We look after turning cells at small machine shops, and we keep getting asked to automate pairs of lathes. I want our own three-axis gantry loader: it takes steel blanks from a pallet magazine, loads the first lathe, turns the part end for end, loads the second lathe and puts the finished part back. Think 60 machines a year. Blanks are 80 mm across, 40 to 76 mm long and up to 3 kg, and the magazine should take 50 of the longest without a refill.

The lathes are given. Both chucks face right, seen from the front. Spindles are 1,050 mm above the floor, the loading points are 3.8 m apart, and the two spindle lines can be up to 400 mm out of line in depth. The casings are 1,750 mm high with a roof hatch, there's 1.8 m of floor between them, and we have 4.3 m under the roof. The run from lathe to lathe above the casings should take no more than 3 s, and the part has to arrive within 0.5 mm every time. Expect coolant mist and chips. Each site has one 230 V, 16 A single-phase supply, of which we can use 3 kW, air at 6 bar, and a concrete floor we may drill. Our lifting gear stops at 1,200 kg for the whole machine. Emergency stops have to work together with those on the lathes and the customer's guarding.

Our technicians will install and repair these, so the magazine must come out without taking the loader down, and wearing parts should be catalogue items. We're a steel fabrication and machining shop with two fitters for assembly, and special tooling can cost €5,000 in total, no more. Aim for €20,000 a machine in material, bought parts and shop hours.

# The design

## What the lathes ask of the axes

A blank of 80 × 76 mm weighs 3.0 kg. To clear a 1,750 mm casing and then reach a 1,050 mm spindle, the hand needs nearly 900 mm of vertical travel, because a hanging blank ends 183 mm below the wrist's centre.

| Axis | Between switches | Between stops |
|---|---|---|
| X, along the beam | 4,200 mm | 4,316 mm |
| Y, across it | 506 mm | 603 mm |
| Z, vertical | 1,126 mm | 1,190 mm |

The worst cases are the carriage at the beam's end with the arm fully forward, and a run into an end stop. I estimate 89 kg moving along X, 51 kg along Y and 29 kg along Z, each with two blanks.

## Standing in a 1.8 m gap

| Choice | Taken | Rejected, and why |
|---|---|---|
| Support | One portal between the lathes | Posts at the beam's ends need floor beyond both lathes, and 873 N at mid-span sags the beam 1.3 mm. The overhang sags 0.27 mm past its seat. |
| Beam | Closed tube, 120 × 140 × 5 mm | The same tube slit lengthwise is over 400 times softer in twist. |
| Arm | Aluminium extrusion, about 8 kg | A 100 × 50 × 6 mm steel tube weighs about 20 kg and cuts Z's spare acceleration from 7.4 to about 2.4 m/s². |
| Lift | One-piece arm | A telescopic arm saves height that we don't need. |
| Hand | Two grippers on a 45° swivel, one pointing down and one left into the chuck | One gripper must leave the lathe between unloading and loading. |
| Store | Stacks on a chain loop | In one layer at 100 mm pitch, a magazine that still rolls into the 0.88 m wide base and Y's 506 mm take only 8 × 6 = 48 blanks. |

The beam's twist matters more than its sag. With the arm forward, 51 kg × 9.81 × 0.77 m = 385 N·m, which lowers the hand by about 0.4 mm over the overhang. It repeats, so teaching each station removes it.

The base is open at the front, so the magazine rolls in with about 7 mm a side. Stopping 89 kg from 2 m/s in 50 mm takes 3.6 kN at 2.3 m height. On feet 1.2 m apart that is about 7 kN of lift on one side, more than the machine's own weight holds down there, so four floor anchors are needed. Their hold in the concrete has to be worked out.

The mass limit keeps walls at 4 to 5 mm in the main frame. Doubling them would add about 250 kg, 85 of it in the beam, and use up the whole margin.

## Forces at each joint

| Motion | Needed | Available |
|---|---|---|
| X | 162 N for 3.8 m in 3 s | 475 N: 3.2 N·m × 5 / 31.8 mm, less losses |
| Y | 102 N at 2 m/s² | 284 N: 1.27 N·m × 5 / 21.2 mm, less losses |
| Z | 342 N: weight plus 2 m/s² | 499 N: 2.4 N·m × 7 / 31.8 mm, less losses |
| Swivel | 2.1 N·m with one blank | 6 N·m |
| Turnover | About 4.5 N·m | 10 N·m |
| Fingers | 29 N to hold a blank | About 112 N: 3 × 250 N × 0.15 friction |
| Nest | About 40 N | 120 N |
| Stack lift | About 290 N with 25 kg | 700 N |
| Pallet chain | About 450 N: 291 kg, with eleven 40 mm blanks a stack and rods on all pallets, × 9.81 × 0.158. The chain, 23 mm from a pallet's middle against the castors' 60 mm, carries 72% and slides at about 0.2; the rest rolls at 0.05 | 549 N: 100 N·m / 182 mm |

X runs on two size-20 rails 84 mm apart. The 385 N·m puts about 1.5 kN on each of three blocks a side. Y and Z use size-15 rails. Block and reducer ratings must be confirmed with the chosen supplier. In the portal, the end-stop load bends the lower bar to about 45 MPa; S235 yields at 235.

X's absorbers, M33 × 1.5 with 50 mm of stroke, take 310 J. Coasting brings 178 J and a runaway drive at 1,425 N adds 71 J, 249 J in all, which is too much for a 200 J size in M25. The rest is in hand, since the 89 kg is an estimate. Their 33 mm bodies fit the 40 mm between the rail blocks. At 300 J the end caps carry 6 kN; 10 mm of thickness keeps them to about 157 MPa, where 8 mm would reach about 245 and yield.

Air drives the grippers, swivel, turnover, nest and pallet locating pins. These only move between two ends, and a servo for each would work against the cost aim.

## Turning a part end for end

The wrist sets the part into an upward-facing gripper beside the right-hand post. That gripper swings over through 180° and faces down above a nest, which rises to take the part. The wrist then picks it up by its other end. Fingers and nest have lead-ins; the fingers accept a blank 7 mm off centre.

## Stacks that rise to one picking height

Fourteen pallets ride a 12B chain at 285.75 mm pitch. Three rods guide each stack, and two lifts raise the raw and finished stacks to 1,258 mm. A stack has 446 mm of height, so it takes five of the longest blanks.

All fourteen pallets carry rods and a lift plate. Rods on only six would save about 26 kg, but after five long blanks, indexing would bring a bare pallet under one lift. Eleven raw stacks of five make 55 blanks, with three pallets left empty for the first finished parts. Each emptied pallet then goes round the rear to the finished lift.

The chain lies on its side, so its guides are built from flat acetal strips: one of 50 × 10 mm under the pins, and one of 15 × 5 mm along each side.

## Made by a welding and machining shop

| Pieces | Material | Process and what it asks |
|---|---|---|
| Base, portal, beam, magazine frame | Mild steel S235 | Sawn tube and laser-cut plate, welded; plain cuts and jig-drilled holes |
| Rail strips | S235 flat | Ground in one setting after welding, stress relief and straightening; 0.5 mm of stock |
| Carriage, saddle, wrist, nest | 6061-T6 | Milled from plate or bar |
| Arm | 6063-T6 | Own extrusion; rail face milled, corner bosses take M6 threads |
| Covers, trays, cabinet | DC01, 1.5 to 2 mm | Laser-cut and bent |
| Fingers | C45 | Milled and blackened |
| Pallets, discs | S235 | Laser-cut, blackened |

Laser-cut edges are deburred before painting or blackening, which adds shop hours.

At 60 a year, only the arm's profile justifies a die. Rails, racks, servos, reducers, air units, lift screws and cable chains are bought. So are the sprockets, as plate wheels with bore and holes, and the strips for the chain guides.

## Cables, assembly and service

Motor cables, signal leads and one air hose pass through the X chain; those for the saddle continue through the Y chain. Six small hoses and one lead follow the Z chain and run down inside the arm.

Assembly goes upward: level and anchor the base, bolt on the portal, fit the cabinet, then beam, carriage, cross beam, saddle, arm and hand. The turnover unit and nest follow. The magazine is built separately, rolled in, bolted to the rear tie and connected by two plugs and an earth lead. For service this is reversed, and the loader stays up.

## Check against the brief

| Target | Verdict |
|---|---|
| Loading points 3.8 m apart, 400 mm depth offset | Met: 4,200 and 506 mm between switches |
| Spindle at 1,050 mm, casing 1,750 mm | Met: wrist reaches 1,007 mm; a raised blank clears the casing by about 200 mm |
| 1.8 m gap, 4.3 m roof | Met: about 1.46 m wide between the casings, 3.84 m high with the arm up. Missed in assembly: lifted over the saddle wall, the arm reaches 4.36 m. It must come in from the left, its foot just above the Z blocks, at about 4.21 m |
| Blanks 80 × 40 to 76 mm, 3 kg | Met in size and static grip; to be tested while swinging, as the fingers hold only 14 mm of a blank's length. They close to 78 mm: how thin are your parts after turning? |
| 50 longest blanks | Met: 55, in eleven stacks of five |
| Lathe to lathe in 3 s | Met by calculation: 3.8 / 2 + 2 / 5.3 = 2.3 s |
| Within 0.5 mm | Missed until the arm's bow is corrected, see below; then to be tested |
| 230 V, 3 kW | Missed if all run together: 2.92 kW of motors + 0.24 kW at 24 V = 3.16 kW before losses. The controller still needs a limit that keeps the magazine still while the gantry works; the gantry's own draw must be worked out, then tested |
| Air at 6 bar | Met: the fingers need the largest share, 52 of 112 N |
| 1,200 kg | Estimated at 979 kg; to be weighed |
| Mist and chips | To be tested; rail blocks have wipers and the cabinet has a gasket and filters. Its G3 mats let fine mist through to the drives, so a heat exchanger must replace the fan and vents |
| Linked emergency stops | Missed in part; two-channel inputs, with brakes on Z and the lifts, but no safe output stops the lathes from our buttons. It must be added, then all of it tested |
| Magazine out separately, catalogue wear parts | Magazine: met. Wear parts: missed in part; rails, racks, bearings, air units, sprockets and the chain guides' strips are catalogue items, but fingers are our own. Fingers follow the blank's shape: may we supply those as our own spares? |
| €5,000 tooling | Not costed; one die and the drilling jigs, both to be priced |
| €20,000 | Not costed; welded tube, air units and catalogue axes serve it. Parts and hours have to be added up, also to show whether two fitters can build 60 a year |

Limits set in the controller:

- Braking Z downward at its full 1,500 N would ask about 155 N of the fingers, more than their friction. The braking is limited to the rated 499 N, which asks about 52 N, and Z's downward speed to 0.5 m/s, from which it then stops in 17 of the 32 mm between switch and stop.
- X is released once the wrist is at 1,975 mm, where a long blank clears the casing's top by about 40 mm. At 1,775 mm it would still hang about 160 mm below. Lower down, X may only creep, in front of a chuck, for the short stroke that puts a part in or draws it out.
- In Y's rear overtravel, beyond the stations, a low arm can bring its chain bracket against the beam. The controller keeps the arm at picking height or above whenever Y is behind the lathes' stations, and lets Y only creep while the arm is lower, or it could run on past its switch into the beam.

Weak spot:

- Steel rails on an aluminium arm make it bow when the temperature changes. A few degrees can use up the 0.5 mm, so the controller must correct the stations from a temperature sensor on the arm. The sensor's place, a way for its lead through the full Z chain and an input for it have to be worked out, and the bow per degree has to be measured.

Open points:

- Holding up release: correction for the arm's bow, the stop output to the lathes and the cabinet's heat exchanger, which the model below doesn't have yet; the power limit, the costing, and the answers on fingers and turned diameters.

design.py (build123d, millimetres) builds the pieces and their assembly, and ends with product, the parts list, where each made piece names the folder of its shop programs. Its other words: bodies: what moves as one, the first standing still; joins: how the copies of a body hold; joints: a tree, each at 0 in the pose drawn; stops: copies that meet at the end of a range; loops: pins that close a linkage; couples: gears, screws, belts and cables; followers: pushed along until they touch; springs: their two ends; cables: drawn only; order: each copy with the way it comes from, and how far; show: about six seconds of the product at work; stands: false if it is held, hung or bolted down; mounted: what a wall, door or bench holds; carries: the load of its use; yearly: how many are made in a year; spec: the ratings, loads, sizes and flows of such a product; drives: what moves each axis; tools: tool points with their payload. Part 1 of 6:

FILE: design.py
"""Three-axis gantry loader with a turnover unit and a pallet magazine."""

import itertools
import math
from collections import defaultdict, namedtuple
from contextlib import contextmanager
from functools import cache

from build123d import *


# ---------------------------------------------------------------- sizes

# Metric threads: pitch, clearance hole, ISO 4762 head, its key, ISO 4032 nut across flats and high
Metric = namedtuple("Metric", "pitch clear head key flats nut")
METRIC = {3: Metric(0.5, 3.4, 5.5, 2.5, 5.5, 2.4), 4: Metric(0.7, 4.5, 7, 3, 7, 3.2), 5: Metric(0.8, 5.5, 8.5, 4, 8, 4.7),
          6: Metric(1, 6.6, 10, 5, 10, 5.2), 8: Metric(1.25, 9, 13, 6, 13, 6.8), 10: Metric(1.5, 11, 16, 8, 16, 8.4),
          12: Metric(1.75, 13.5, 18, 10, 18, 10.8), 16: Metric(2, 17.5, 24, 14, 24, 14.8)}
RivetNut = namedtuple("RivetNut", "hole neck long grams")
RIVET_NUTS = {4: RivetNut(6, 4.2, 8.7, 1.1), 6: RivetNut(9, 6, 13, 3.6)}  # where a wall is thinner than its screw
SHEET, BEND_R = 1.5, 2  # covers and trays; inside radius of every bend in sheet to 2 thick
Tube = namedtuple("Tube", "w h wall")  # walls
SKIM, LEAD_IN = 0.5, 0.5  # what is ground or milled off a seat; the chamfer of a bore
DOWELS, DOWEL_PRESS, DOWEL_SLIP = {3: 8, 4: 10, 5: 12, 6: 16, 8: 20}, -0.03, 0.02  # ISO 2338 pins and their lengths; their two reamed holes
DIAMOND_UNDER, DIAMOND_LAND, DIAMOND_FLANK, DIAMOND_SUNK = 0.03, 1, 30, 0.5  # a diamond pin's head: under its shank's size, lands, flanks' angle, start below the face
WORK_D, WORK_L, WORK_PLAY = 80, 76, 0.5  # fingers, nest and pallets are tooled for blanks of this size, 3 kg of steel, and down to 40 long

# Base
POST, SILL, CROSS_BAR = Tube(140, 120, 4), Tube(160, 140, 4), Tube(120, 120, 4)
POST_X, BASE_X = 505, 511  # the base leaves the magazine 7 a side to roll in
SILL_Z, SILL_TOP, SILL_FRONT, SILL_REAR, SILL_CAP = 40, 200, -770, 346, 4
BRACE_TOP = 920
FOOT, FOOT_X, FOOT_YS = (230, 200, 15), 515, (-690, 270)
JACK_AT, ANCHOR_AT, JACK_L = (88, -70), (88, 60), 70
PAD_D, PAD_H, PAD_SEAT_D, PAD_SEAT = 60, 10, 18, 3
FLANGE, FLANGE_X, FLANGE_Z = (206, 220, 15), 528, 1135
FLANGE_BOLTS = list(itertools.product((-74, 74), (-86, 86)))

# Portal
SEAT, SEAT_X, SEAT_TOP = (940, 180, 12 - SKIM), 805, 2139
SEAT_BOLTS, SEAT_DOWELS = list(itertools.product((-425, -115, 115, 425), (-76, 76))), [(-300, 76), (300, -76)]
DOWEL_D, DOWEL_L, DOWEL_HOLE = 10, 20, 9.97  # the maker reams seat and pad together, with the beam levelled on its seats
POST_TOP = SEAT_TOP - SEAT[2]
OPENING_Z, OPENING_H = 1396, 510
GUSSET_L, GUSSET_ROOT, GUSSET_TIP, GUSSET_T = 630, 286, 58, 8
GUSSET_HOLES = [(115, -119, 96), (301, -86, 80), (490, -58, 58)]  # from the post, under the seat, diameter
RIB_XS, RIB_TOP, RIB_TIP = (210, 402, 562), 50, 20

# Beam and X axis
BEAM, BEAM_L, BEAM_X, BEAM_Z = Tube(120, 140, 5), 4720, 230, SEAT_TOP + SEAT[2]
STRIP_T, FRONT_STRIP, REAR_STRIP = 10 - SKIM, (-53.5, -23.5), (20, 90)
DATUM, DATUM_RISE = (6, 12), 3.5  # the shoulder that the front rail is pushed against
BEAM_TOP = BEAM_Z + BEAM.h + STRIP_T
CAP_T, CAP_RISE, PLUG_T, PLUG_PLAY = 10, 36, 8, 0.6
CAP_SCREWS = list(itertools.product((-35, 35), (-45, 45)))
Rail = namedtuple("Rail", "w h waist screw hole head sink high gap block_w block_l steel_l along across deep")
RAIL_20 = Rail(20, 17.5, 14.6, 5, 6, 9.5, 8.5, 30, 4.6, 44, 77.5, 50.5, 36, 32, 6)  # profile rail 20, standard block
RAIL_15 = Rail(15, 15, 11, 4, 4.5, 7.5, 5.3, 28, 4.3, 34, 61.4, 39.4, 26, 26, 5)  # profile rail 15, standard block
RAIL_PITCH = 60
X_RAIL_L, X_RAIL_YS, X_BLOCK_XS = 4680, (-44, 40), (-100, 0, 100)
MODULE, HELIX, RACK_W, RACK_PITCH, RACK_HOLE, RACK_SINK = 2, 19.528, 24, 125, 14, 6.5  # helical rack 24 x 24
TOOTH = math.pi * MODULE / math.cos(math.radians(HELIX))
X_RACK_L, X_RACK_Y = 4450, 86
STOP, STOP_HOLES, STOP_LINE = (50, 22, 24), (22, 40), 14  # stop block; its screws from the striking end; buffer's height
BUFFER_D, BUFFER_L, BUFFER_STUD = 20, 15, 9
Absorber = namedtuple("Absorber", "d pitch body stroke cap line")
ABSORBER, ROUND_NUT, ABSORBER_NUT = Absorber(33, 1.5, 122, 50, 15, 12), (40, 8), (32, 8)  # between the rails; it takes 178 J from a coasting carriage, 249 J from a driven one
X_STOP_Y = sum(X_RAIL_YS) / 2
ShortAbsorber = namedtuple("ShortAbsorber", "d pitch body stroke rod cap_d cap long")
Y_ABSORBER, SWIVEL_ABSORBER = ShortAbsorber(25, 1.5, 110, 25, 8, 19, 9, 147), ShortAbsorber(14, 1.5, 69, 12.5, 4.8, 10, 5, 89.5)  # stock sizes
ABSORBER_NOSE, ABSORBER_TAIL = 3, 0.4  # their plain ends: in mm, and in diameters

# Servo drives: IEC-style servo flanges and round-flanged planetary reducers
Servo = namedtuple("Servo", "frame long pilot circle screw shaft shaft_l brake")
X_SERVO, Z_SERVO = Servo(80, 150, 70, 90, 6, 19, 35, False), Servo(80, 165, 70, 90, 6, 19, 35, True)
Y_SERVO, LIFT_SERVO = Servo(60, 115, 50, 70, 5, 14, 30, False), Servo(60, 125, 50, 70, 5, 14, 30, True)
SERVO_FLANGE, HUB_WALL, HUB_ZS = 8, 13, (-24, -6)  # the reducer's clamping hub, under the motor's flange
Gear = namedtuple("Gear", "d long pilot circle screw shaft shaft_l shoulder key key_l spacer teeth reach plate slots window")
LARGE = Gear(80, 95, 60, 70, 6, 20, 48, 7, 6, 25, 12, 30, 59, (120, 88, 10), ((-50, 50), (-25, 25)), 72)
SMALL = Gear(60, 78, 40, 52, 5, 14, 41, 6, 5, 20, 10, 20, 50, (92, 68, 8), ((-38, 38), (-14, 8)), 50)
X_RATIO, Y_RATIO, Z_RATIO = 5, 5, 7
MESH_TRAVEL, BACKLASH, END_WASHER = 5, 0.16, 3  # the drive plate's slots let the pinion out of mesh

# Carriage, cross beam and Y axis; x from the cross beam's middle, z from its top
CROSS_X = -1470
CARRIAGE_L, CARRIAGE_YS, CARRIAGE_T = 280, (-68, 170), 20
CROSS, CROSS_YS = Tube(100, 100, 6), (-850, 60)
CROSS_FOOT, CROSS_BOLTS, CROSS_DOWELS = (160, 10), list(itertools.product((-66, 66), (-50, -3, 44))), [(-66, -26), (66, 20)]
CROSS_TOP = BEAM_TOP + RAIL_20.high + CARRIAGE_T + CROSS_FOOT[1] + CROSS.h - SKIM
CROSS_END = [(-42, -100), (42, -100), (50, -92), (50, -20), (38, 20), (14, 26), (-30, 26), (-50, 16), (-72, -35), (-72, -62)]
CROSS_END_SCREWS, CROSS_END_T = list(itertools.product((-25, 25), (-75, -25))), 8
Y_RAIL_L, Y_RAIL_MID, Y_TOP_RAIL_X, Y_SIDE_RAIL_Z, Y_BLOCK_YS = 840, -425, -37, -50, (-32, 112)
Y_RACK_L, Y_RACK_MID, Y_PINION_Y, Y_STOP_Y = 630, -455, 17, -2
# A switch trips where it leaves its rack's end: X 58, Y 46 and Z 32 or more before the stop
X_SWITCHES, Y_SWITCHES, Z_SWITCHES = [(-125, 76), (125, 76)], [(35, -49), (35, 75)], [(60, 207), (60, 63)]
SWITCH_D, SWITCH_PITCH, SWITCH_L, SWITCH_GAP, SWITCH_NUT = 12, 1, 50, 2, (17, 4)  # M12 x 1 to IEC 60947-5-2
PUMP_AT, GREASE_PORT = (-102, 128), (-68, X_RACK_Y)  # drips on the X rack; the short racks and the blocks are greased by hand

# Saddle, hood and Z axis; y from the arm's middle
ARM_Y = -520
SADDLE_YS, SADDLE_RIGHT, SADDLE_T = (-63.5, 151.5), 62, 15
SADDLE_TOP = RAIL_15.high + SADDLE_T
WALL_T, WALL_ZS, WALL_SCREW_YS, WALL_DOWEL_YS = 20, (-75, 272), (0, 65, 100, 135), (-40, 117)  # the saddle's upright wall
WALL_RIGHT = -CROSS.w / 2 - RAIL_15.high
WALL_LEFT = WALL_RIGHT - WALL_T
Y_ABSORBER_AT, Y_RESERVE, Y_TAIL_GAP = (64, 8), 2, 1  # two lie tail to tail between rack and chain; the stroke that is left at the stops
HOLDER, HOLDER_Y, HOLDER_GAP, HOLDER_BEVEL = (32, 80, 50), 63, 0.5, 8  # their holder, on the saddle's right edge
HOLDER_SINK, HOLDER_SCREW_PITCH, HOLDER_DOWEL_PITCH = 6.5, 19, 62
STOP_LUG, STOP_LUG_TOP = (26, 12, 80), 20  # what they strike, on the cross beam's right wall
Z_RAIL_L, Z_RAIL_YS, Z_BLOCK_ZS = 1560, (-30, 30), (5, 144)
Z_RACK_L, Z_RACK_MID, Z_PINION_Z, Z_DOWN, Z_UP = 1270, 930, 135, 400, 790
VALVES_Z = 105
TIE_BAR, TIE_BAR_Y, TIE_BAR_SCREWS = (110, 25, 8), 139, (-6, 6)  # the saddle's cables are tied to it
HOOD_LEFT, HOOD_R = -238, 15
HOOD_STEPS = [(-66, -110, 282), (82, 45, 282), (246, 45, 188)]  # right edge, bottom and top of each step
HOOD_LIP, HOOD_WINDOW, HOOD_SCREWS = 20, (143, 112, 55, 30), [(WALL_LEFT + WALL_T / 2, z) for z in (-40, 240)]
HOOD_ARCH, HOOD_ARCH_R = (-50, 150), 35  # left edge and top of the arch behind which the nose lies

# Arm; its origin is the middle of its lower end
ARM_W, ARM_D, ARM_L, ARM_FOOT = 50, 100, 1570, -990
ARM_WALL, ARM_RAIL_WALL, ARM_LEDGE, ARM_BOSS = 4, 8, 18, 14
ARM_X = WALL_LEFT - RAIL_15.high - ARM_W / 2
ARM_PORTS, ARM_DOWELS = list(itertools.product((-17.5, 17.5), (-42, 42))), [(21, -26), (21, 26)]
ARM_TIE_HOLES = [(5, 188 + 192 * k) for k in range(7)]  # for the ties of the hoses inside
ARM_HOSE_HOLE, ARM_CAP_T = (0, 1100, 18), 3
ARM_END_XS, ARM_END_D, ARM_END_T, ARM_END_HOSES = (-43, 47), 110, 20, (-2, 34)
HOSE_HOLE_D = 14

# Wrist; its origin is where the two grippers' axes and the swivel's axis meet
WRIST_X, WRIST_DROP, SWIVEL_BASE = -37, 95, 48
Rotary = namedtuple("Rotary", "long wide high table rise screw mounts holes absorber dowels table_dowels ports pinion")
SWIVEL = Rotary(110, 76, 36, 50, 6, 5, 31, [(0, -19), (0, 19)], 40, [(-18, 0), (18, 0)], [(-17, 0), (17, 0)], (0, 14), 10.5)
TURNER = Rotary(126, 84, 50, 76, 6, 8, 47, list(itertools.product((-19, 19), (-19, 19))), 22, [(0, -28), (0, 28)], [(0, -27), (0, 27)], (-8, -22), 13.5)
SWIVEL_BORE, SWIVEL_BORE_AT, SWIVEL_RACK_L, SWIVEL_RACK_HEAD, SWIVEL_STROKE = 25, (21, 16), 60, 5, math.pi * SWIVEL.pinion  # its two rack pistons
SWIVEL_RESERVE, SEALING_NUT = 1, (19, 6)  # the stroke that an absorber has left when its rack meets the end cover
ROTARY_PORT_Z, THROTTLE_H, THROTTLE_TUBE = 24, 26, (18, 0, 9)  # meter-out valves set the speeds
WEDGE_XS, WEDGE_W, WEDGE_LAND, WEDGE_SCREWS, WEDGE_DOWELS = (-4, 70), 50, 3, list(itertools.product((28, 55), (-13, 13))), [(41.5, -18), (41.5, 18)]
HEAD_FACE, HEAD_REACH, HEAD_CORNER, HEAD_W = 36, 32, 26, 56
GRIPPER_D, GRIPPER_H, GRIPPER_BOLT_R, GRIPPER_SINK, GRIPPER_PORTS, PORT_D = 56, 44, 22.5, 4.5, (-11, 5), 4.2
O_RING, O_RING_SEAT, FITTING_H, TURNER_BORE = (6, 1.5), (9.1, 1.2), 16.7, 12  # squeezed a fifth
JAW_SWITCH, JAW_SWITCH_Z = (4, 5, 24), 16  # in a groove of the gripper
JAW_TOP, JAW_HOLES, JAW_DOWEL, JAW_STROKE, PISTON_STROKE = 47, (13, 21.5), (27.5, 0), 4, 8
FINGER_R, FINGER_W, FINGER_L, FINGER_FOOT, FINGER_LEAD = WORK_D / 2 + 3, 12, 45, (8, 9), (4, 7)  # its face when open; the lead-in catches work 7 off centre
PUSHER_Z, PUSHER_PIN_R, PUSHER_STROKE = 68, 15, 8

# Turnover unit and nest
TURNER_AT = (652, -110, 1511)
TURN_BRACKET_YS, TURN_BRACKET_H, TURN_BRACKET_T, TURN_BRACKET_SCREWS = (-160, 45), 86, 12, list(itertools.product((-30, 30), (-22, 22)))
TURN_PLATE_W, TURN_PLATE_T, TURN_PLATE_SCREWS = 80, 15, (-30, -12, 12, 30)
SWING_R, SWING_T, SWING_DROP, SHELF_W, SHELF_T, SHELF_SCREWS = 100, 10, 48, 60, 12, (-20, 20)
NEST_X = TURNER_AT[0] - SWING_R
NEST_BRACKET, NEST_BRACKET_AT, NEST_SLOT_L, NEST_SCREWS = (170, 126, 8), (490, 1315), 110, list(itertools.product((-30, 40), (-38, 35)))
NEST_SHELF_Z, NEST_SHELF_W, NEST_SHELF_T, NEST_ROOT, NEST_RIB = 1330, 110, 10, (-75, 5), (-10, 125, 65, 8)  # rib: place, length, depth, thickness
NEST_Z, NEST_W, NEST_T, NEST_SEAT, NEST_CHAMFER, NEST_POST_D, NEST_POST_L = 1403, 100, 16, 6, 3, 12, 130
NEST_POST_THREAD, NEST_POSTS, NEST_BUSH = 12, list(itertools.product((-40, 40), (-40, 40))), (18, 20, 24, 3)  # sintered bush and its flange
NEST_RANGE, CYLINDER, CYLINDER_NOSE, CYLINDER_ROD = (-36, 44), (22, 136), (16, 1.5, 16), (6, 16)  # ISO 6432 cylinder 16 x 80

# Cable chains: width, height, radius of the middle line, links on the fixed and on the moving run
Chain = namedtuple("Chain", "w h r fixed moving")
X_CHAIN, Y_CHAIN, Z_CHAIN = Chain(87, 35, 55, 61, 9), Chain(69, 24, 55, 8, 5), Chain(45, 28, 52, 13, 13)
CHAIN_SIDE, CHAIN_BAR, CLIP_L, CLIP_T, CLIP_GAP, CHAIN_SCREWS = 5.5, 3, 40, 6.7, 0.3, (-11, 11)
X_CHAIN_AT, Y_CHAIN_AT, Z_CHAIN_AT = (-1641, 145), (119, -600), (-98, 103, 626)  # middles of the bends
X_TRAY, X_TRAY_ARMS, Y_TRAY, Y_TRAY_ARMS = ((-1350, 470), (97, 207), 30), (-1305, -250, 250), ((-860, -300), (78, 170), 44), (-780, -400)
TRAY_END, TRAY_END_ARMS, Y_TRAY_NOTCH = ((-2000, X_TRAY[0][0]), *X_TRAY[1:]), (-1900, -1400), (141, 12, 40)
X_SHELF, X_SHELF_ARMS, X_SHELF_Z = ((560, 2240), *X_TRAY[1:]), (650, 1400, 2150), BEAM_Z + 2 * X_CHAIN.r - 3  # bears the upper run, whose free span stays under 1300
RAMP_L, RAMP_ANGLE, SHELF_FOOT = 70, 15, 80
TRAY_ARM, TRAY_SCREW = (200, 40, 5), 11  # the X tray and chain lie behind the beam
BRACKET_T, Y_BRACKET_SCREWS, HOOD_STAY = 3, [(52, -15), (52, 20)], (190, 68)

# Cabinet; its origin is the middle of its lower front edge
CABINET_W, CABINET_H, CABINET_D, CABINET_T, CABINET_Y = 856, 500, 250, 2, -50  # clear of the portal's welds
CABINET_OPENING, VENT_PANEL, VENT_SCREWS = (740, 390), (800, 452), list(itertools.product((-385, 0, 385), (-211, 211)))
VENT, VENT_FIRST, VENT_PITCH, VENT_COUNT = (62, 9), (-265, 147), (93, 30), (3, 8)
CABINET_SCREWS = list(itertools.product((-340, 340), (22, 85)))
FAN, FAN_T, FAN_AT, FAN_SCREWS = 120, 25, (-250, 168), 52.5
FAN_FILTER, VENT_FILTER, VENT_FILTER_AT = (96, 92, 8), (330, 250, 8), (-149, 42)
EARTH_STUD, PLATE_EARTH, EARTH_STUD_L, LUG_T = (-90, 170), (-170, -200), 15, 0.8
STUD_D, STUD_L, STUD_THREAD, STUDS, MOUNTING_PLATE = 14, 30, 14, list(itertools.product((-383, 383), (-185, 185))), (796, 456, 5)
ENTRY, ENTRY_CUT, ENTRY_SCREW, ENTRY_PITCH, ENTRY_ZS = (88, 38, 8), (76, 14), (30, 13.5), 9, (240, 200, 84)
DEVICES = {  # width, height, depth, and places on the mounting plate
    "Servo drive": (50, 160, 150, [(330, 115), (265, 115), (200, 115), (135, 115), (70, 115)]),
    "Inverter": (75, 150, 135, [(-10, 115)]), "Controller": (160, 120, 80, [(-160, 115)]), "Braking resistor": (40, 150, 30, [(-320, 115)]),
    "Breaker": (54, 85, 70, [(340, -125)]), "Mains filter": (55, 100, 45, [(265, -125)]), "Contactor": (45, 80, 85, [(195, -125)]),
    "Safety relay": (45, 100, 110, [(135, -125)]), "Power supply": (60, 125, 115, [(65, -125)]), "Terminal strip": (150, 50, 45, [(-280, -125)])}
VALVE_BANK, REGULATOR, DUMP_VALVE, PUMP, SENSOR_BOX = (84, 70, 30), (44, 120, 44), (50, 80, 44), (56, 56, 130), (60, 130, 30)
TAB, TAB_T = 12, 3
BOARD, BOARD_AT, BOARD_HOLES, BOARD_SPACER = (100, 70, 1.6), (-80, -125), list(itertools.product((-45, 45), (-30, 30))), 8
SUPPLY_PLUG, INPUT_PLUG, BRAKE_PLUGS, PLUG_H = (43, -12), (0, -26), [(x, 26) for x in (-27, -9, 9, 27)], 10
POST_VALVES_Z, DUMP_VALVE_Z, REGULATOR_Z = 1700, 1480, 1300
STOP_STATION, STOP_STATION_Z = (68, 68, 53), 1000  # behind each lower post
MAIN_SWITCH, MAIN_SWITCH_Z, BAR_EARTH_X, LEG_EARTH, DOOR_EARTH = (64, 82, 56), 1330, 380, (412, 300), (70, -100)

# Doors; a door's origin is on its hinges' axis
DOOR_GAP, DOOR_FACE, DOOR_DEPTH, HINGE_L, HINGE_INSET, HINGE_LIP, LATCH_DROP = 3, 5, 15, 25, 90, 13, 12
LATCH, LATCH_INSET, LATCH_HOLE, LATCH_SCREW, TONGUE, KEEPER = (22, 68, 6), 57, 16, -15, (36, 12), (25, 60, 3)
DOOR_FRAME_W, GASKET, GASKET_SQUEEZE, TONGUE_RAMP = 15, (10, 6), 2, (2.5, 30)  # the cabinet's door shuts on foam

# Magazine
FRAME, MAGAZINE_W, LEG_YS, FRAME_Z, DECK_Z, DECK_T = Tube(50, 50, 2.5), 860, (-1860, -865, 255), 76, 743, 5
MAGAZINE_FRONT, MAGAZINE_REAR, FRAME_TOP = LEG_YS[0] - FRAME.w / 2, LEG_YS[2] + FRAME.w / 2, DECK_Z - DECK_T
LEG_X, FRAME_GAP = (MAGAZINE_W - FRAME.w) / 2, MAGAZINE_W - 2 * FRAME.w
BAYS = [b - a - FRAME.w for a, b in zip(LEG_YS, LEG_YS[1:])]
CASTOR_H, CASTOR_D, CASTOR_TRAIL, TAPPED_PAD_T = 66, 50, 14, 10
REAR_CASTOR_X, TIE_BOLT_X, TIE, TIE_SLOT = 330, 200, (12, 60), 20  # the slots let the base be levelled
PANEL_T, PANEL_LAP, PANEL_SCREW_LAP, PANEL_SIDE_LAP, PANEL_SCREW_INSET = 2, 20, 12, 8, 50
ENTRY_PANEL_H, END_PANEL_ZS, CONNECTOR_XS, CONNECTOR_H = 100, (-140, 0, 140), (150, 260), 60  # the magazine's leads plug in at its rear
DOOR_TOP = 616  # room to lift the door off its pins
CONSOLE = [(0, 0), (-12, 0), (-75, -63), (-75, -110), (0, -110)]  # from the deck's front edge
CONSOLE_STRAP, CONSOLE_STRAP_X, STOP_BUTTON_AT = (25, 5), 335, (-38, -78)  # the stop button is in the console's right end
CONSOLE_END_T, BUTTONS, BUTTON_PITCH, BUTTON_D, BUTTON_DOWN = 2, 12, 67, 22, 26
LINK, TEETH, PALLET_LINKS, RUN_PALLETS = 19.05, 60, 15, 5  # roller chain 12B-1
ROLLER_D, PIN_D, PIN_L, PLATE_H, INNER_PLATE, OUTER_PLATE = 12.07, 5.72, 22.6, 16.13, (5.84, 7.81), (7.86, 9.66)
CHAIN_R, CHAIN_Z, PALLET_PITCH = LINK / 2 / math.sin(math.pi / TEETH), 764.4, PALLET_LINKS * LINK  # its pins' ends slide on the guides
RUN_L = RUN_PALLETS * PALLET_PITCH
IDLER_Y = -85
DRIVE_Y, STATION_Y = IDLER_Y - RUN_L, IDLER_Y - PALLET_PITCH / 2
SPROCKET_T, SPROCKET_TIP, SPROCKET_BOLT_R = 11.1, 3.5, 22
NIP_COVER, NIP_COVER_T, NIP_SPACER = [(171, 0), (171, -170), (60, -170), (20, -212)], 3, (12, 35)  # over the idler, where the chain runs in
NIP_SPACERS = [(-135, -152), (0, -198), (135, -152)]
SHAFT_D, SHAFT_L, SHAFT_FLANGE, SHAFT_SPIGOT, SHAFT_KEY = 25, 205, (60, 12), 8, (8, 7, 63, -165)  # key to DIN 6885
UNIT_W, UNIT_T, UNIT_H, UNIT_BOLTS = 95, 14, 36, list(itertools.product((-35, 35), (-35, 35)))  # flange bearing unit UCF205
SLEEVE_D, SLEEVE_WALL, SLEEVE_L = 20, 4, 50
TAKE_UP, JACK_BLOCK, JACK_GAP, JACK_DROP = (-22, 4), (40, 15, 20), 8, 9  # a screw moves the drive forward, for 1.1% of chain wear
GUIDE, GUIDE_SIDE, GUIDE_GROOVE, GUIDE_SCREW_YS = (50, 1200, 10), (15, 5), 17, (-540, -180, 180, 540)  # flat strips: one under the chain, one along each side
GUIDE_SCREW_X = (GUIDE_GROOVE + GUIDE_SIDE[0]) / 2
TRACK_RS, TRACK_T = (250, 325), 3
CENTRE_COVER, CENTRE_COVER_YS, CENTRE_COVER_LIP, CENTRE_COVER_SCREW = (80, 35), (-1305, -470), 18, 50
PALLET_R, PALLET_Z, PALLET_D, PALLET_T, SCROLL_T, LIFT_PLATE_D, LIFT_PLATE_T = 205, 793, 224, 8, 3, 256, 4
LUG_SCREWS, BALL_CASTORS, SCROLL_TURN = [(CHAIN_R - PALLET_R, y) for y in (-10, 10)], [(60, -70), (60, 70)], 120
SCROLL_NOTCH, SCROLL_NOTCHES = (10, 6), 6  # for a hook spanner
SHOT_AT, SHOT_D, SHOT_STROKE, SHOT_TIP = (92, 37), 12, 20, (3, 4)  # from a pallet's middle: an air pin locates it at each lift
SHOT_NOSE, SHOT_BODY = (22, 779), (28, 62)  # diameter and top of its guide; diameter and length of its cylinder
ROD_D, ROD_TOP, ROD_TIP, ROD_RS = 14, 1270, (4, 12), (31, 95)
ROD_SHANK, ROD_STUD, ROD_THREAD, ROD_SLOT, ROD_WASHER = 10, 24, 11, 10.2, (25, 10.5, 4)  # plain where it stands in the disc's slot; washer to DIN 7349
PALLET_SINK, KEYWAY_DEPTH = 11.4, 4
ROD_Z = PALLET_Z + PALLET_T + SCROLL_T + ROD_WASHER[2]
LIFT_STROKE, LIFT_SPARE, LIFT_ANGLE, LIFT_ROD_R, LIFT_ROD_D, LIFT_ROD_TOP = 470, 15, 22, 123, 16, 775  # the lifts lie under the deck
BUSH, BUSH_FLANGE, BUSH_BOLT_R = (28, 37), (48, 6), 19  # flanged linear bush LMF16
YOKE_W, YOKE_HUB, YOKE_T, YOKE_TOP = 36, 64, 15, FRAME_TOP - BUSH[1] - LIFT_STROKE - LIFT_SPARE
SWITCH_BAR, SWITCH_BAR_R, LIFT_SWITCH_ZS = (40, 10), 160, (YOKE_TOP - YOKE_T / 2, YOKE_TOP + LIFT_STROKE + 7)  # they see the yoke at rest, and past its stroke
SWITCH_BAR_SCREWS = [(-SWITCH_BAR[1] / 2, y) for y in (-12, 12)]
SCREW_D, SCREW_LEAD, SCREW_L, NUT, NUT_FLANGE, NUT_BOLT_R = 16, 5, 550, (28, 50), (48, 10), 19  # ball screw 1605
SUPPORT, SUPPORT_FLANGE, SUPPORT_BOLT_R, JOURNAL, DRIVE_END = (36, 27), (54, 10), 22, (12, 36), (10, 22)  # screw support FK12
PILLAR_THREAD = 18
LIFT_BASE, LIFT_BASE_TOP, HANGER_D, HANGER_Y = (76, 170, 15), 170, 20, 70
BELT_L, BELT_W, BELT_PITCH, PULLEY_TEETH, PULLEY_L, PULLEY_HUB = 350, 9, 5, 20, 22, (26, 10)  # HTD 5M
MOTOR_Y, PULLEY_R = (PULLEY_TEETH * BELT_PITCH - BELT_L) / 2, PULLEY_TEETH * BELT_PITCH / math.tau - 0.57
MOUNT_YS, MOUNT_T, MOUNT_SCREWS, BELT_TAKE_UP = (MOTOR_Y - 40, -48), 8, [(-26, -66), (26, -66)], 8
SENSOR_Y, SENSOR_FOOT, SENSOR_POST_D, SENSOR_SOCKET, SENSOR_TOP, SENSOR_Z = -400, (40, 150), 12, 40, 1390, 1305
PICK_LEVEL, SENSOR_TILT, SENSOR_BOX_AT = ROD_TOP - ROD_TIP[1], 14, (0, -590)  # the lifts hold each stack's top where the rods still guide it
PALLET_SWITCH_X, PALLET_SWITCH_Z, PALLET_BRACKET, BALL_CASTOR_D = 327, 23, (50, 45, 35), 30  # bracket: width, foot, height

# Fence
FENCE, FENCE_YS, FENCE_TOP, FENCE_LOW = Tube(40, 40, 1.5), (-1865, -1175, -485), 1365, 816
FENCE_X, FENCE_BAY = (MAGAZINE_W - FENCE.w) / 2, FENCE_YS[1] - FENCE_YS[0] - FENCE.w
MESH_H = FENCE_TOP - FENCE_LOW - 2 * FENCE.h
WIRE_D, MESH_PITCH, FENCE_FOOT, FENCE_SCREW = 4, (85, 40), (40, 70, 5), (27, 38)

UP, DOWN, RIGHT, LEFT, BACK, FRONT = (0, 0, 1), (0, 0, -1), (1, 0, 0), (-1, 0, 0), (0, 1, 0), (0, -1, 0)
SIDES = (-1, 1)
CUT = Mode.SUBTRACT


# ---------------------------------------------------------------- features that many pieces share

def frame(origin, way, across=None):
    """A place whose z points along way."""
    return Location(Plane(origin, x_dir=across, z_dir=way))


def spots(way, level, points):
    """Places on the face at level whose outward normal is way; points are its other two coordinates."""
    k = [abs(v) for v in way].index(1)
    return [frame((*p[:k], level, *p[k:]), way) for p in map(tuple, points)]


def ring(radius, count, start=0):
    return [(radius * math.cos(a), radius * math.sin(a)) for a in (math.radians(start + k * 360 / count) for k in range(count))]


def row(length, pitch, end):
    """As many holes as fit along length, about its middle."""
    count = int((length - 2 * end) // pitch) + 1
    return [(k - (count - 1) / 2) * pitch for k in range(count)]


def both(size):
    return -size / 2, size / 2


def block(xs, ys, zs, mode=Mode.ADD):
    with Locations((min(xs), min(ys), min(zs))):
        Box(*(max(v) - min(v) for v in (xs, ys, zs)), align=Align.MIN, mode=mode)


def barrel(d, z0, z1, mode=Mode.ADD):
    with Locations((0, 0, (z0 + z1) / 2)):
        Cylinder(d / 2, abs(z1 - z0), mode=mode)


def drill(d, depth, places):
    with Locations(*places):
        barrel(d, 0, -depth, CUT)


def point(d, depth, places):
    """A blind hole with the drill's point."""
    drill(d, depth, places)
    with Locations(*[p * Pos(0, 0, -depth) for p in places]):
        Cone(0, d / 2, d / 2 / math.tan(math.radians(59)), align=(Align.CENTER, Align.CENTER, Align.MAX), mode=CUT)


def clear(m, depth, places, sink=0):
    """Clearance holes for metric screws, counterbored sink deep."""
    drill(METRIC[m].clear, depth, places)
    if sink:
        drill(METRIC[m].head + 1, sink, places)


def tap(m, depth, places, blind=False):
    drill(m, depth, places)
    if blind:
        point(round(m - METRIC[m].pitch, 1), depth + 3 * METRIC[m].pitch, places)


def ream(d, fit, places, through=0):
    """Holes for dowels that stand half in each piece; blind, unless a thickness is given."""
    depth = through or DOWELS[d] / 2 + (fit > 0)
    drill(d + fit, depth, places)
    if not through:
        point(round(d + fit - 0.3, 1), depth + 0.5, places)


def lead_in(d, places, size=LEAD_IN):
    with Locations(*places):
        Cone(d / 2, d / 2 + size, size, align=(Align.CENTER, Align.CENTER, Align.MAX), mode=CUT)


def seat_bore(d, t):
    """Through a plate that hangs from z = 0, with a lead-in at each end."""
    drill(d, t, [Pos()])
    lead_in(d, spots(UP, 0, [(0, 0)]) + spots(DOWN, -t, [(0, 0)]))


def nut_holes(m, depth, places):
    """For rivet nuts."""
    drill(RIVET_NUTS[m].hole, depth, places)


def holes(d, points):
    """Round holes in a sketch."""
    with Locations(*points):
        Circle(d / 2, mode=CUT)


def tube(section, length, plane=Plane.XY):
    """Hollow section about the plane's origin."""
    with BuildSketch(plane) as wall:
        RectangleRounded(section.w, section.h, 2 * section.wall)
        RectangleRounded(section.w - 2 * section.wall, section.h - 2 * section.wall, section.wall, mode=CUT)
    extrude(wall.sketch, length / 2, both=True)


def mitre(corner, outward):
    split(bisect_by=Plane(corner, z_dir=outward), keep=Keep.BOTTOM)


def bent(plane, outside, t, radii=None):
    """Section of bent sheet: outside is its outer face, which turns left at every bend."""
    corners = [Vector(*p) for p in outside]
    normals = [(b - a).normalized().rotate(Axis.Z, 90) for a, b in zip(corners, corners[1:])]
    inside = [p + (m + n) * (t / (1 + m.dot(n))) for p, m, n in zip(corners, normals[:1] + normals, normals + normals[-1:])]
    with BuildSketch(plane) as section:
        Polygon(*[(p.X, p.Y) for p in corners + inside[::-1]], align=None)
        for outer, inner, r in zip(corners[1:-1], inside[1:-1], radii or itertools.repeat(max(BEND_R, t))):
            fillet(section.vertices().sort_by_distance(inner)[0], r)
            fillet(section.vertices().sort_by_distance(outer)[0], r + t)
    return section.sketch


def turned(profile):
    """A solid of revolution about z, from its (radius, z) corners."""
    with BuildSketch(Plane.XZ) as half:
        Polygon(*profile, align=None)
    revolve(half.sketch, Axis.Z)


def hexagon(flats, z0, z1, mode=Mode.ADD):
    with BuildSketch(Plane.XY.offset(min(z0, z1))) as outline:
        RegularPolygon(flats / 2, 6, major_radius=False)
    extrude(outline.sketch, abs(z1 - z0), mode=mode)


def pitch_radius(gear):
    return gear.teeth * TOOTH / math.tau


def block_holes(rail, middles, lengthwise=0):
    """Screw holes of guide blocks; lengthwise says which coordinate runs along the rail."""
    sizes = (rail.along, rail.across)[::-1 if lengthwise else 1]
    return [(u + a, v + b) for u, v in middles for a in both(sizes[0]) for b in both(sizes[1])]


def tabs(height):
    """The two fixing holes of a bought device."""
    return [(0, s * (height + TAB) / 2) for s in SIDES]


def rotary_ports(unit):
    return [frame((x, unit.wide / 2, ROTARY_PORT_Z), BACK, DOWN) for x in unit.ports]


def swivel_bores(x):
    """Places on the axes of the swivel's two racks; x points away from the pinion."""
    return [frame((x, s * SWIVEL_BORE_AT[0], SWIVEL_BORE_AT[1]), RIGHT, (0, s, 0)) for s in SIDES]


def link_pitch(chain):
    return 2 * chain.r * math.sin(math.pi / 10)


def chain_ends(chain):
    """From the bend to the screws of the fixed end, and to those of the moving end."""
    return (chain.fixed - 0.5) * link_pitch(chain), chain.moving * link_pitch(chain) - CLIP_L / 2


# ---------------------------------------------------------------- places that two pieces share

X_RAIL_HOLES, Y_RAIL_HOLES, Z_RAIL_HOLES = (row(length, RAIL_PITCH, 20) for length in (X_RAIL_L, Y_RAIL_L, Z_RAIL_L))
X_RACK_HOLES, Y_RACK_HOLES, Z_RACK_HOLES = (row(length, RACK_PITCH, 30) for length in (X_RACK_L, Y_RACK_L, Z_RACK_L))
X_BLOCKS = list(itertools.product(X_BLOCK_XS, X_RAIL_YS))
Y_TOP_BLOCKS, Y_SIDE_BLOCKS = [(Y_TOP_RAIL_X, y) for y in Y_BLOCK_YS], [(y, Y_SIDE_RAIL_Z) for y in Y_BLOCK_YS]
Z_BLOCKS = list(itertools.product(Z_RAIL_YS, Z_BLOCK_ZS))
X_PINION_Y = X_RACK_Y + pitch_radius(LARGE)
Z_RACK_Y = ARM_D / 2 + RACK_W - MODULE
Z_PINION_Y = Z_RACK_Y + pitch_radius(LARGE)
Z_STOP_ZS = (-STOP[0] / 2 - Z_UP - BUFFER_L - ARM_FOOT, STOP[0] / 2 + Z_DOWN + BUFFER_L - ARM_FOOT)
WALL_SCREWS, WALL_DOWELS = ([(y, SADDLE_TOP - SADDLE_T / 2) for y in ys] for ys in (WALL_SCREW_YS, WALL_DOWEL_YS))
HOLDER_SCREWS, HOLDER_DOWELS = ([(HOLDER_Y + y, SADDLE_TOP - SADDLE_T / 2) for y in ys] for ys in ((-HOLDER_SCREW_PITCH, 0, HOLDER_SCREW_PITCH), both(HOLDER_DOWEL_PITCH)))
HOLDER_XS, HOLDER_YS, HOLDER_FOOT = [Y_ABSORBER_AT[0] + x for x in both(HOLDER[0])], [HOLDER_Y + y for y in both(HOLDER[1])], Y_ABSORBER_AT[1] - HOLDER[0] / 2
HOLDER_REBATE = SADDLE_RIGHT - HOLDER_XS[0], HOLDER_FOOT + HOLDER[2] - RAIL_15.high + HOLDER_GAP
ON_TIE_BAR = spots(UP, WALL_ZS[1], [(WALL_LEFT + WALL_T / 2, TIE_BAR_Y + v) for v in TIE_BAR_SCREWS])
NOSE_FRONT = SADDLE_YS[0] + SHEET
X_CLIP_X = X_CHAIN_AT[0] + chain_ends(X_CHAIN)[1] - CROSS_X
X_CLIP_TOP = BEAM_Z + SHEET + 2 * X_CHAIN.r + X_CHAIN.h + CLIP_GAP + CLIP_T - BEAM_TOP
Y_CLIP_Y = Y_CHAIN_AT[1] + chain_ends(Y_CHAIN)[1] - ARM_Y
Z_FIXED_Z, Z_CLIP_Z = Z_CHAIN_AT[2] - chain_ends(Z_CHAIN)[0], Z_CHAIN_AT[2] - chain_ends(Z_CHAIN)[1] - ARM_FOOT
Z_CLIP_X = Z_CHAIN_AT[0] - Z_CHAIN.r - Z_CHAIN.h / 2 - CLIP_GAP - CLIP_T - ARM_X
Z_SPACER_T = Z_CHAIN_AT[0] + Z_CHAIN.r - Z_CHAIN.h / 2 - WALL_RIGHT
Z_BRACKET_SCREWS = [(0, Z_CLIP_Z + v) for v in CHAIN_SCREWS]
DIAGONAL = math.sqrt(0.5)
ON_SWIVEL = frame((SWIVEL_BASE * DIAGONAL, 0, SWIVEL_BASE * DIAGONAL), (-1, 0, -1), (-1, 0, 1))
SWIVEL_COVER, SWIVEL_DAMPED = (SWIVEL.long - SWIVEL_RACK_L - SWIVEL_STROKE) / 2, SWIVEL_ABSORBER.stroke - SWIVEL_RESERVE
ON_HEAD = [frame((0, 0, -HEAD_FACE), DOWN, BACK), frame((-HEAD_FACE, 0, 0), LEFT, FRONT)]  # the fingers pass between a pallet's rods
HEAD_NOSE = SWIVEL_BASE + (HEAD_FACE + HEAD_CORNER) * DIAGONAL
TABLE_PORTS = [(s * (SWIVEL_BASE - SWIVEL.high - SWIVEL.rise), s * y) for s in SIDES for y in GRIPPER_PORTS]  # where the head's drillings come out
GRIPPER_BOLTS, GRIPPER_DOWELS, GRIPPER_INLETS = ring(GRIPPER_BOLT_R, 3, 60), ring(GRIPPER_BOLT_R, 3)[1:], [(x, 0) for x in GRIPPER_PORTS]
SWING_FACE, SWING_OUT = TURNER.high + TURNER.rise, TURNER_AT[1] - STATION_Y
ON_SHELF = frame((SWING_R, -SWING_DROP, SWING_OUT), BACK, RIGHT)
ON_TURN_GRIP = Rot(0, 0, -90)  # its fingers stand between those of the wrist
ROD_TIP_Z = NEST_Z + NEST_T - NEST_SEAT - 1 - NEST_SHELF_Z
CYLINDER_PORTS = [frame((CYLINDER[0] / 2, 0, z), RIGHT, BACK) for z in (-10, 10 - CYLINDER[1])]
POST_OUT = POST_X + POST.w / 2
LOWER_POST_MID = (SILL_TOP + FLANGE_Z - FLANGE[2]) / 2
UPPER_POST_L, UPPER_POST_MID = POST_TOP - FLANGE_Z - FLANGE[2], (POST_TOP + FLANGE_Z + FLANGE[2]) / 2
NEST_NUTS = spots(FRONT, -POST.h / 2, [(NEST_BRACKET_AT[0] - POST_X + x, NEST_BRACKET_AT[1] - UPPER_POST_MID + z) for x, z in NEST_SCREWS])
TURN_NUTS = spots(RIGHT, POST.w / 2, [(y, TURNER_AT[2] - UPPER_POST_MID + z) for y, z in TURN_BRACKET_SCREWS])
AIR_UNITS = [("Valve bank", VALVE_BANK, POST_VALVES_Z), ("Dump valve", DUMP_VALVE, DUMP_VALVE_Z), ("Air regulator", REGULATOR, REGULATOR_Z)]
CABINET_NUTS = spots(UP, CROSS_BAR.h / 2, [(x, y + CABINET_Y) for x, y in CABINET_SCREWS])
VENT_NUTS = spots(FRONT, 0, [(x, CABINET_H / 2 + z) for x, z in VENT_SCREWS])
FAN_HOLES = [(FAN_AT[0] + x, FAN_AT[1] + y) for x, y in itertools.product((-FAN_SCREWS, FAN_SCREWS), repeat=2)]
ENTRY_Y, ENTRY_HOLES = X_CHAIN_AT[1], [(s * ENTRY_SCREW[0], s * ENTRY_SCREW[1]) for s in SIDES]
ON_ENTRIES = [frame((s * CABINET_W / 2, ENTRY_Y - CABINET_Y, z), (s, 0, 0), BACK) for s, z in [*[(1, z) for z in ENTRY_ZS], (-1, ENTRY_ZS[2])]]
CABINET_DOOR, MAGAZINE_DOOR = (CABINET_W - 2 * CABINET_T, CABINET_H - 2 * CABINET_T), (FRAME_GAP, DOOR_TOP - FRAME_Z - FRAME.h)
PANEL_H, PANEL_MID = FRAME_TOP - FRAME_Z - 2 * FRAME.h, (FRAME_TOP + FRAME_Z) / 2
ON_BUTTONS = [frame(((k - (BUTTONS - 1) / 2) * BUTTON_PITCH, CONSOLE[1][0] - BUTTON_DOWN, -BUTTON_DOWN), (0, -1, 1), RIGHT) for k in range(BUTTONS)]
ON_CONNECTORS = [Pos(x, 0, PANEL_T) for x in CONNECTOR_XS]
LIFTS = [Pos(s * PALLET_R, STATION_Y) * Rot(0, 0, s * LIFT_ANGLE) for s in SIDES]
LIFT_RODS, HANGERS = ring(LIFT_ROD_R, 3, 60), [(0, s * HANGER_Y) for s in SIDES]
YOKES = [LIFTS[0] * Rot(0, 0, 180), LIFTS[1]]  # each has one arm toward the magazine's middle
SHOT_PINS = [Pos(s * (PALLET_R + SHOT_AT[0]), STATION_Y + SHOT_AT[1]) for s in SIDES]
BUSH_SCREWS = ring(BUSH_BOLT_R, 4, 45)
COVER_SCREWS = [(s * CENTRE_COVER_SCREW, y - e * PANEL_SCREW_INSET) for s in SIDES for e, y in zip(SIDES, CENTRE_COVER_YS)]
RUN_MID, JACK_Y = (IDLER_Y + DRIVE_Y) / 2, DRIVE_Y + UNIT_W / 2 + JACK_GAP

GUIDE_SCREWS = [(s * GUIDE_SCREW_X, y) for s in SIDES for y in GUIDE_SCREW_YS]
FENCE_SCREWS = [(s * (FENCE_X - FENCE.w / 2 - FENCE_SCREW[0]), y + FENCE_SCREW[1]) for s in SIDES for y in FENCE_YS]
CONSOLE_RAIL_ZS = (DOOR_TOP + FRAME.h / 2, FRAME_TOP - FRAME.h / 2)
ON_PALLET_BRACKET = Pos(PALLET_SWITCH_X, STATION_Y + BALL_CASTORS[1][1])  # it sees both castors of a pallet, and the controller stops on the one that puts it over the lift
GROMMET_D, GROMMETS = 12, [Pos(0, SENSOR_Y - SENSOR_FOOT[0]), ON_PALLET_BRACKET * Pos(PALLET_BRACKET[1] / 2, PALLET_BRACKET[0] - 6)]
PALLET_BRACKET_SCREWS = [(PALLET_BRACKET[1] - 12, s * 14) for s in SIDES]


# ---------------------------------------------------------------- base and portal

def make_sill():
    with BuildPart() as sill:
        tube(SILL, SILL_REAR - SILL_FRONT - POST.h, Plane.ZX)
    return sill.part


def make_sill_cap():
    with BuildPart() as cap:
        with BuildSketch():
            RectangleRounded(SILL.h, SILL.w, 2 * SILL.wall)
            holes(6, [(0, 0)])  # vent
        extrude(amount=SILL_CAP)
    return cap.part


def make_lower_post():
    with BuildPart() as post:
        tube(POST, FLANGE_Z - FLANGE[2] - SILL_TOP)
        tap(4, POST.wall, spots(BACK, POST.h / 2, [(x, STOP_STATION_Z - LOWER_POST_MID + z) for x, z in tabs(STOP_STATION[1])]))
    return post.part


def make_front_post():
    length = BRACE_TOP - SILL_Z
    with BuildPart() as post:
        tube(POST, length)
        mitre((0, -POST.h / 2, length / 2), (0, 1, 1))
    return post.part


def make_brace():
    length = -POST.h / 2 - SILL_FRONT
    with BuildPart() as brace:
        tube(Tube(POST.h, POST.w, POST.wall), length, Plane.ZX)
        mitre((0, -length / 2, POST.h / 2), (0, -1, -1))
    return brace.part


def make_base_tie():
    with BuildPart() as tie:
        with BuildSketch(Plane.XZ):
            Rectangle(2 * BASE_X - SILL.h, TIE[1])
            with Locations(*[(s * TIE_BOLT_X, 0) for s in SIDES]):
                SlotCenterToCenter(TIE_SLOT, METRIC[12].clear, rotation=90, mode=CUT)
        extrude(amount=-TIE[0])
    return tie.part


def make_foot_plate():
    with BuildPart() as plate:
        with BuildSketch():
            RectangleRounded(FOOT[0], FOOT[1], 10)
        extrude(amount=FOOT[2] / 2, both=True)
        tap(16, FOOT[2], spots(UP, FOOT[2] / 2, [JACK_AT]))
        clear(12, FOOT[2], spots(UP, FOOT[2] / 2, [ANCHOR_AT]))
    return plate.part


def make_floor_pad():
    with BuildPart() as pad:
        turned([(0, 0), (PAD_D / 2, 0), (PAD_D / 2, PAD_H - 2), (PAD_D / 2 - 2, PAD_H), (0, PAD_H)])
        drill(PAD_SEAT_D, PAD_SEAT, spots(UP, PAD_H, [(0, 0)]))
    return pad.part


def post_flange(bolt_hole):
    with BuildPart() as flange:
        with BuildSketch():
            RectangleRounded(FLANGE[0], FLANGE[1], 8)
            holes(bolt_hole, FLANGE_BOLTS)
            holes(60, [(POST_X - FLANGE_X, 0)])  # vent
        extrude(amount=FLANGE[2])
    return flange.part


def make_lower_flange():
    return post_flange(16)


def make_upper_flange():
    return post_flange(METRIC[16].clear)


def make_left_post():
    with BuildPart() as post:
        tube(POST, UPPER_POST_L)
        tap(4, POST.wall, spots(BACK, POST.h / 2, [(x, MAIN_SWITCH_Z - UPPER_POST_MID + z) for x, z in tabs(MAIN_SWITCH[1])]))
    return post.part


def make_right_post():
    with BuildPart() as post:
        tube(POST, UPPER_POST_L)
        nut_holes(6, POST.wall, NEST_NUTS + TURN_NUTS)
        for _, size, level in AIR_UNITS:
            tap(4, POST.wall, spots(BACK, POST.h / 2, [(x, level - UPPER_POST_MID + z) for x, z in tabs(size[1])]))
    return post.part


def make_upper_bar():
    with BuildPart() as bar:
        tube(CROSS_BAR, 2 * POST_X - POST.w, Plane.YZ)
        drill(6.5, CROSS_BAR.wall, spots(BACK, CROSS_BAR.w / 2, [(0, 0)]))  # vent
    return bar.part


def make_lower_bar():
    with BuildPart() as bar:
        tube(CROSS_BAR, 2 * POST_X - POST.w, Plane.YZ)
        nut_holes(6, CROSS_BAR.wall, CABINET_NUTS)
    return bar.part


def make_gusset():
    with BuildPart() as gusset:
        with BuildSketch():
            Polygon((0, 0), (0, -GUSSET_ROOT), (GUSSET_L, -GUSSET_TIP), (GUSSET_L, 0), align=None)
            for x, y, d in GUSSET_HOLES:
                holes(d, [(x, y)])
        extrude(amount=GUSSET_T / 2, both=True)
    return gusset.part


def rib(x):
    drop = round(GUSSET_ROOT - (GUSSET_ROOT - GUSSET_TIP) * x / GUSSET_L) - 4
    with BuildPart() as plate:
        with BuildSketch():
            Polygon((0, 0), (0, -drop), (RIB_TIP, -drop), (RIB_TOP, 0), align=None)
        extrude(amount=GUSSET_T / 2, both=True)
    return plate.part


def make_long_rib():
    return rib(RIB_XS[0])


def make_middle_rib():
    return rib(RIB_XS[1])


def make_short_rib():
    return rib(RIB_XS[2])


def seat(bolt_hole):
    """The face that meets the other plate is ground after welding."""
    with BuildPart() as plate:
        with BuildSketch():
            RectangleRounded(SEAT[0], SEAT[1], 5)
            holes(bolt_hole, SEAT_BOLTS)
            holes(DOWEL_HOLE, SEAT_DOWELS)
        extrude(amount=SEAT[2])
    return plate.part


def make_seat_plate():
    return seat(METRIC[12].clear)


# ---------------------------------------------------------------- beam

def make_beam():
    with BuildPart() as beam:
        tube(BEAM, BEAM_L, Plane.YZ)
    return beam.part


def make_beam_pad():
    return seat(12)


def make_front_strip():
    """The strips and the shoulder are ground in one setting, once the beam is welded, stress-relieved and straightened."""
    with BuildPart() as strip:
        block(both(BEAM_L), FRONT_STRIP, (-STRIP_T, 0))
        tap(RAIL_20.screw, STRIP_T, spots(UP, 0, [(x, X_RAIL_YS[0]) for x in X_RAIL_HOLES]))
    return strip.part


def make_rear_strip():
    with BuildPart() as strip:
        block(both(BEAM_L), REAR_STRIP, (-STRIP_T, 0))
        tap(RAIL_20.screw, STRIP_T, spots(UP, 0, [(x, X_RAIL_YS[1]) for x in X_RAIL_HOLES]))
        tap(6, STRIP_T, spots(UP, 0, [(x, X_RACK_Y - RACK_HOLE) for x in X_RACK_HOLES]))
    return strip.part


def make_datum_strip():
    face, (t, high) = X_RAIL_YS[0] - RAIL_20.w / 2, DATUM
    with BuildPart() as strip:
        block(both(BEAM_L), (FRONT_STRIP[0] - t, FRONT_STRIP[0]), (DATUM_RISE - high, DATUM_RISE))
        block(both(BEAM_L), (face, FRONT_STRIP[0]), (0, DATUM_RISE), CUT)
    return strip.part


def plug(section, screws):
    """Tapped plate that is welded into a tube's end and dressed flush."""
    with BuildPart() as plate:
        with BuildSketch():
            with Locations((0, -PLUG_PLAY / 2)):
                RectangleRounded(section.w - 2 * section.wall - PLUG_PLAY, section.h - 2 * section.wall - PLUG_PLAY, section.wall + 1)
            holes(6, screws)
            holes(20, [(0, 0)])
        extrude(amount=PLUG_T / 2, both=True)
    return plate.part


def make_beam_plug():
    return plug(BEAM, CAP_SCREWS)


def make_end_cap():
    top = BEAM.h / 2 + STRIP_T
    with BuildPart() as cap:
        with BuildSketch():
            with Locations((0, (top + CAP_RISE - BEAM.h / 2) / 2)):
                RectangleRounded(BEAM.w, top + CAP_RISE + BEAM.h / 2, 2 * BEAM.wall)
            holes(METRIC[6].clear, CAP_SCREWS)
            holes(ABSORBER.d, [(X_STOP_Y, top + ABSORBER.line)])
        extrude(amount=CAP_T / 2, both=True)
    return cap.part


def make_tray_arm():
    length, wide, t = TRAY_ARM
    with BuildPart() as arm:
        block((-length, 0), both(wide), (-t, 0))
        tap(5, t, spots(UP, 0, [(-TRAY_SCREW, 0)]))
    return arm.part


def make_shelf_arm():
    """Its foot is welded to the beam's rear wall."""
    (_, wide, t), root = TRAY_ARM, BEAM.w / 2 - X_SHELF[1][1]
    with BuildPart() as arm:
        extrude(bent(Plane.XZ, [(0, 0), (root, 0), (root, -SHELF_FOOT)], t), wide / 2, both=True)
        tap(5, t, spots(UP, 0, [(-TRAY_SCREW, 0)]))
    return arm.part


def tray(size, arms, fixed_end=None, mirrored=1):
    """Channel along x in which a cable chain lies."""
    (start, end), (near, far), high = size
    sides = sorted((mirrored * near, mirrored * far))
    with BuildPart() as channel:
        extrude(bent(Plane.YZ.offset(start), [(sides[0], high), (sides[0], 0), (sides[1], 0), (sides[1], high)], SHEET), end - start, dir=RIGHT)
        clear(5, SHEET, spots(UP, SHEET, [(x, mirrored * (far - TRAY_SCREW)) for x in arms]))
        if fixed_end:
            clear(5, SHEET, spots(UP, SHEET, [(fixed_end[0], mirrored * fixed_end[1] + v) for v in CHAIN_SCREWS]))
    return channel.part


def make_x_tray():
    return tray(X_TRAY, X_TRAY_ARMS, (X_CHAIN_AT[0] + chain_ends(X_CHAIN)[0], X_CHAIN_AT[1]))


def make_tray_end():
    return tray(TRAY_END, TRAY_END_ARMS)


def make_x_shelf():
    """A tray with a ramp at each end."""
    (start, end), (near, far), _ = X_SHELF
    reach, drop = ring(RAMP_L, 1, RAMP_ANGLE)[0]
    inset, left, right = BEND_R + 2 * SHEET, start - 10, end + 10
    with BuildPart() as shelf:
        add(tray(X_SHELF, X_SHELF_ARMS))
        for path in ([(start, SHEET), (left, SHEET), (left - reach, SHEET - drop)], [(right + reach, SHEET - drop), (right, SHEET), (end, SHEET)]):
            extrude(bent(Plane.XZ.offset(-near - inset), path, SHEET), far - near - 2 * inset, dir=BACK)
    return shelf.part


# ---------------------------------------------------------------- carriage and cross beam

def drive_seat(gear, place, depth):
    """Window for a pinion, and the tapped holes of its drive plate."""
    with BuildSketch(Plane(place)) as window:
        with Locations((0, MESH_TRAVEL / 2)):
            RectangleRounded(gear.window, gear.window + MESH_TRAVEL, 10)
    extrude(window.sketch, -depth, mode=CUT)
    tap(gear.screw, depth, [place * Pos(x, y) for x, y in itertools.product(*gear.slots)])


def make_carriage_plate():
    top = RAIL_20.high + CARRIAGE_T
    with BuildPart() as plate:
        block(both(CARRIAGE_L), CARRIAGE_YS, (RAIL_20.high, top))
        fillet(plate.edges().filter_by(Axis.Z), 4)
        clear(RAIL_20.screw, CARRIAGE_T, spots(UP, top, block_holes(RAIL_20, X_BLOCKS)), sink=9.5)
        drive_seat(LARGE, Pos(0, X_PINION_Y, top), CARRIAGE_T)
        tap(8, CARRIAGE_T, spots(UP, top, CROSS_BOLTS))
        ream(8, DOWEL_PRESS, spots(UP, top, CROSS_DOWELS))
        tap(6, CARRIAGE_T, spots(UP, top, [(STOP[0] / 2 - x, X_STOP_Y) for x in STOP_HOLES]))
        tap(SWITCH_D, CARRIAGE_T, spots(UP, top, X_SWITCHES))
        tap(5, CARRIAGE_T, spots(UP, top, [GREASE_PORT]))
        tap(4, CARRIAGE_T, spots(UP, top, [(PUMP_AT[0] + x, PUMP_AT[1] + y) for x, y in tabs(PUMP[1])]))
        tap(5, 12, spots(BACK, CARRIAGE_YS[1], [(X_CLIP_X + v, top - CARRIAGE_T / 2) for v in CHAIN_SCREWS]), blind=True)
    return plate.part


def make_stop_block():
    """Its striking end is at x = 0."""
    with BuildPart() as stop:
        block((-STOP[0], 0), both(STOP[1]), (0, STOP[2]))
        clear(6, STOP[2], spots(UP, STOP[2], [(-x, 0) for x in STOP_HOLES]), sink=RACK_SINK)
        tap(6, BUFFER_STUD + 2, spots(RIGHT, 0, [(0, STOP_LINE)]), blind=True)
    return stop.part


def drive_plate(gear):
    with BuildPart() as plate:
        with BuildSketch():
            RectangleRounded(gear.plate[0], gear.plate[1], 5)
            holes(METRIC[gear.screw].clear, ring(gear.circle / 2, 4, 45))
            with Locations(*[(x, y - MESH_TRAVEL / 4) for x, y in itertools.product(*gear.slots)]):
                SlotCenterToCenter(MESH_TRAVEL, METRIC[gear.screw].clear, rotation=90, mode=CUT)
        extrude(amount=-gear.plate[2])
        seat_bore(gear.pilot, gear.plate[2])
    return plate.part


def make_large_drive_plate():
    return drive_plate(LARGE)


def make_small_drive_plate():
    return drive_plate(SMALL)


def bush(outside, bore, length):
    with BuildPart() as part:
        barrel(outside, 0, length)
        barrel(bore, 0, length, CUT)
    return part.part


def make_large_spacer():
    return bush(LARGE.shaft + 8, LARGE.shaft + 0.5, LARGE.spacer)


def make_small_spacer():
    return bush(SMALL.shaft + 8, SMALL.shaft + 0.5, SMALL.spacer)


def make_large_end_washer():
    return bush(LARGE.shaft + 8, METRIC[LARGE.screw].clear, END_WASHER)


def make_small_end_washer():
    return bush(SMALL.shaft + 8, METRIC[SMALL.screw].clear, END_WASHER)
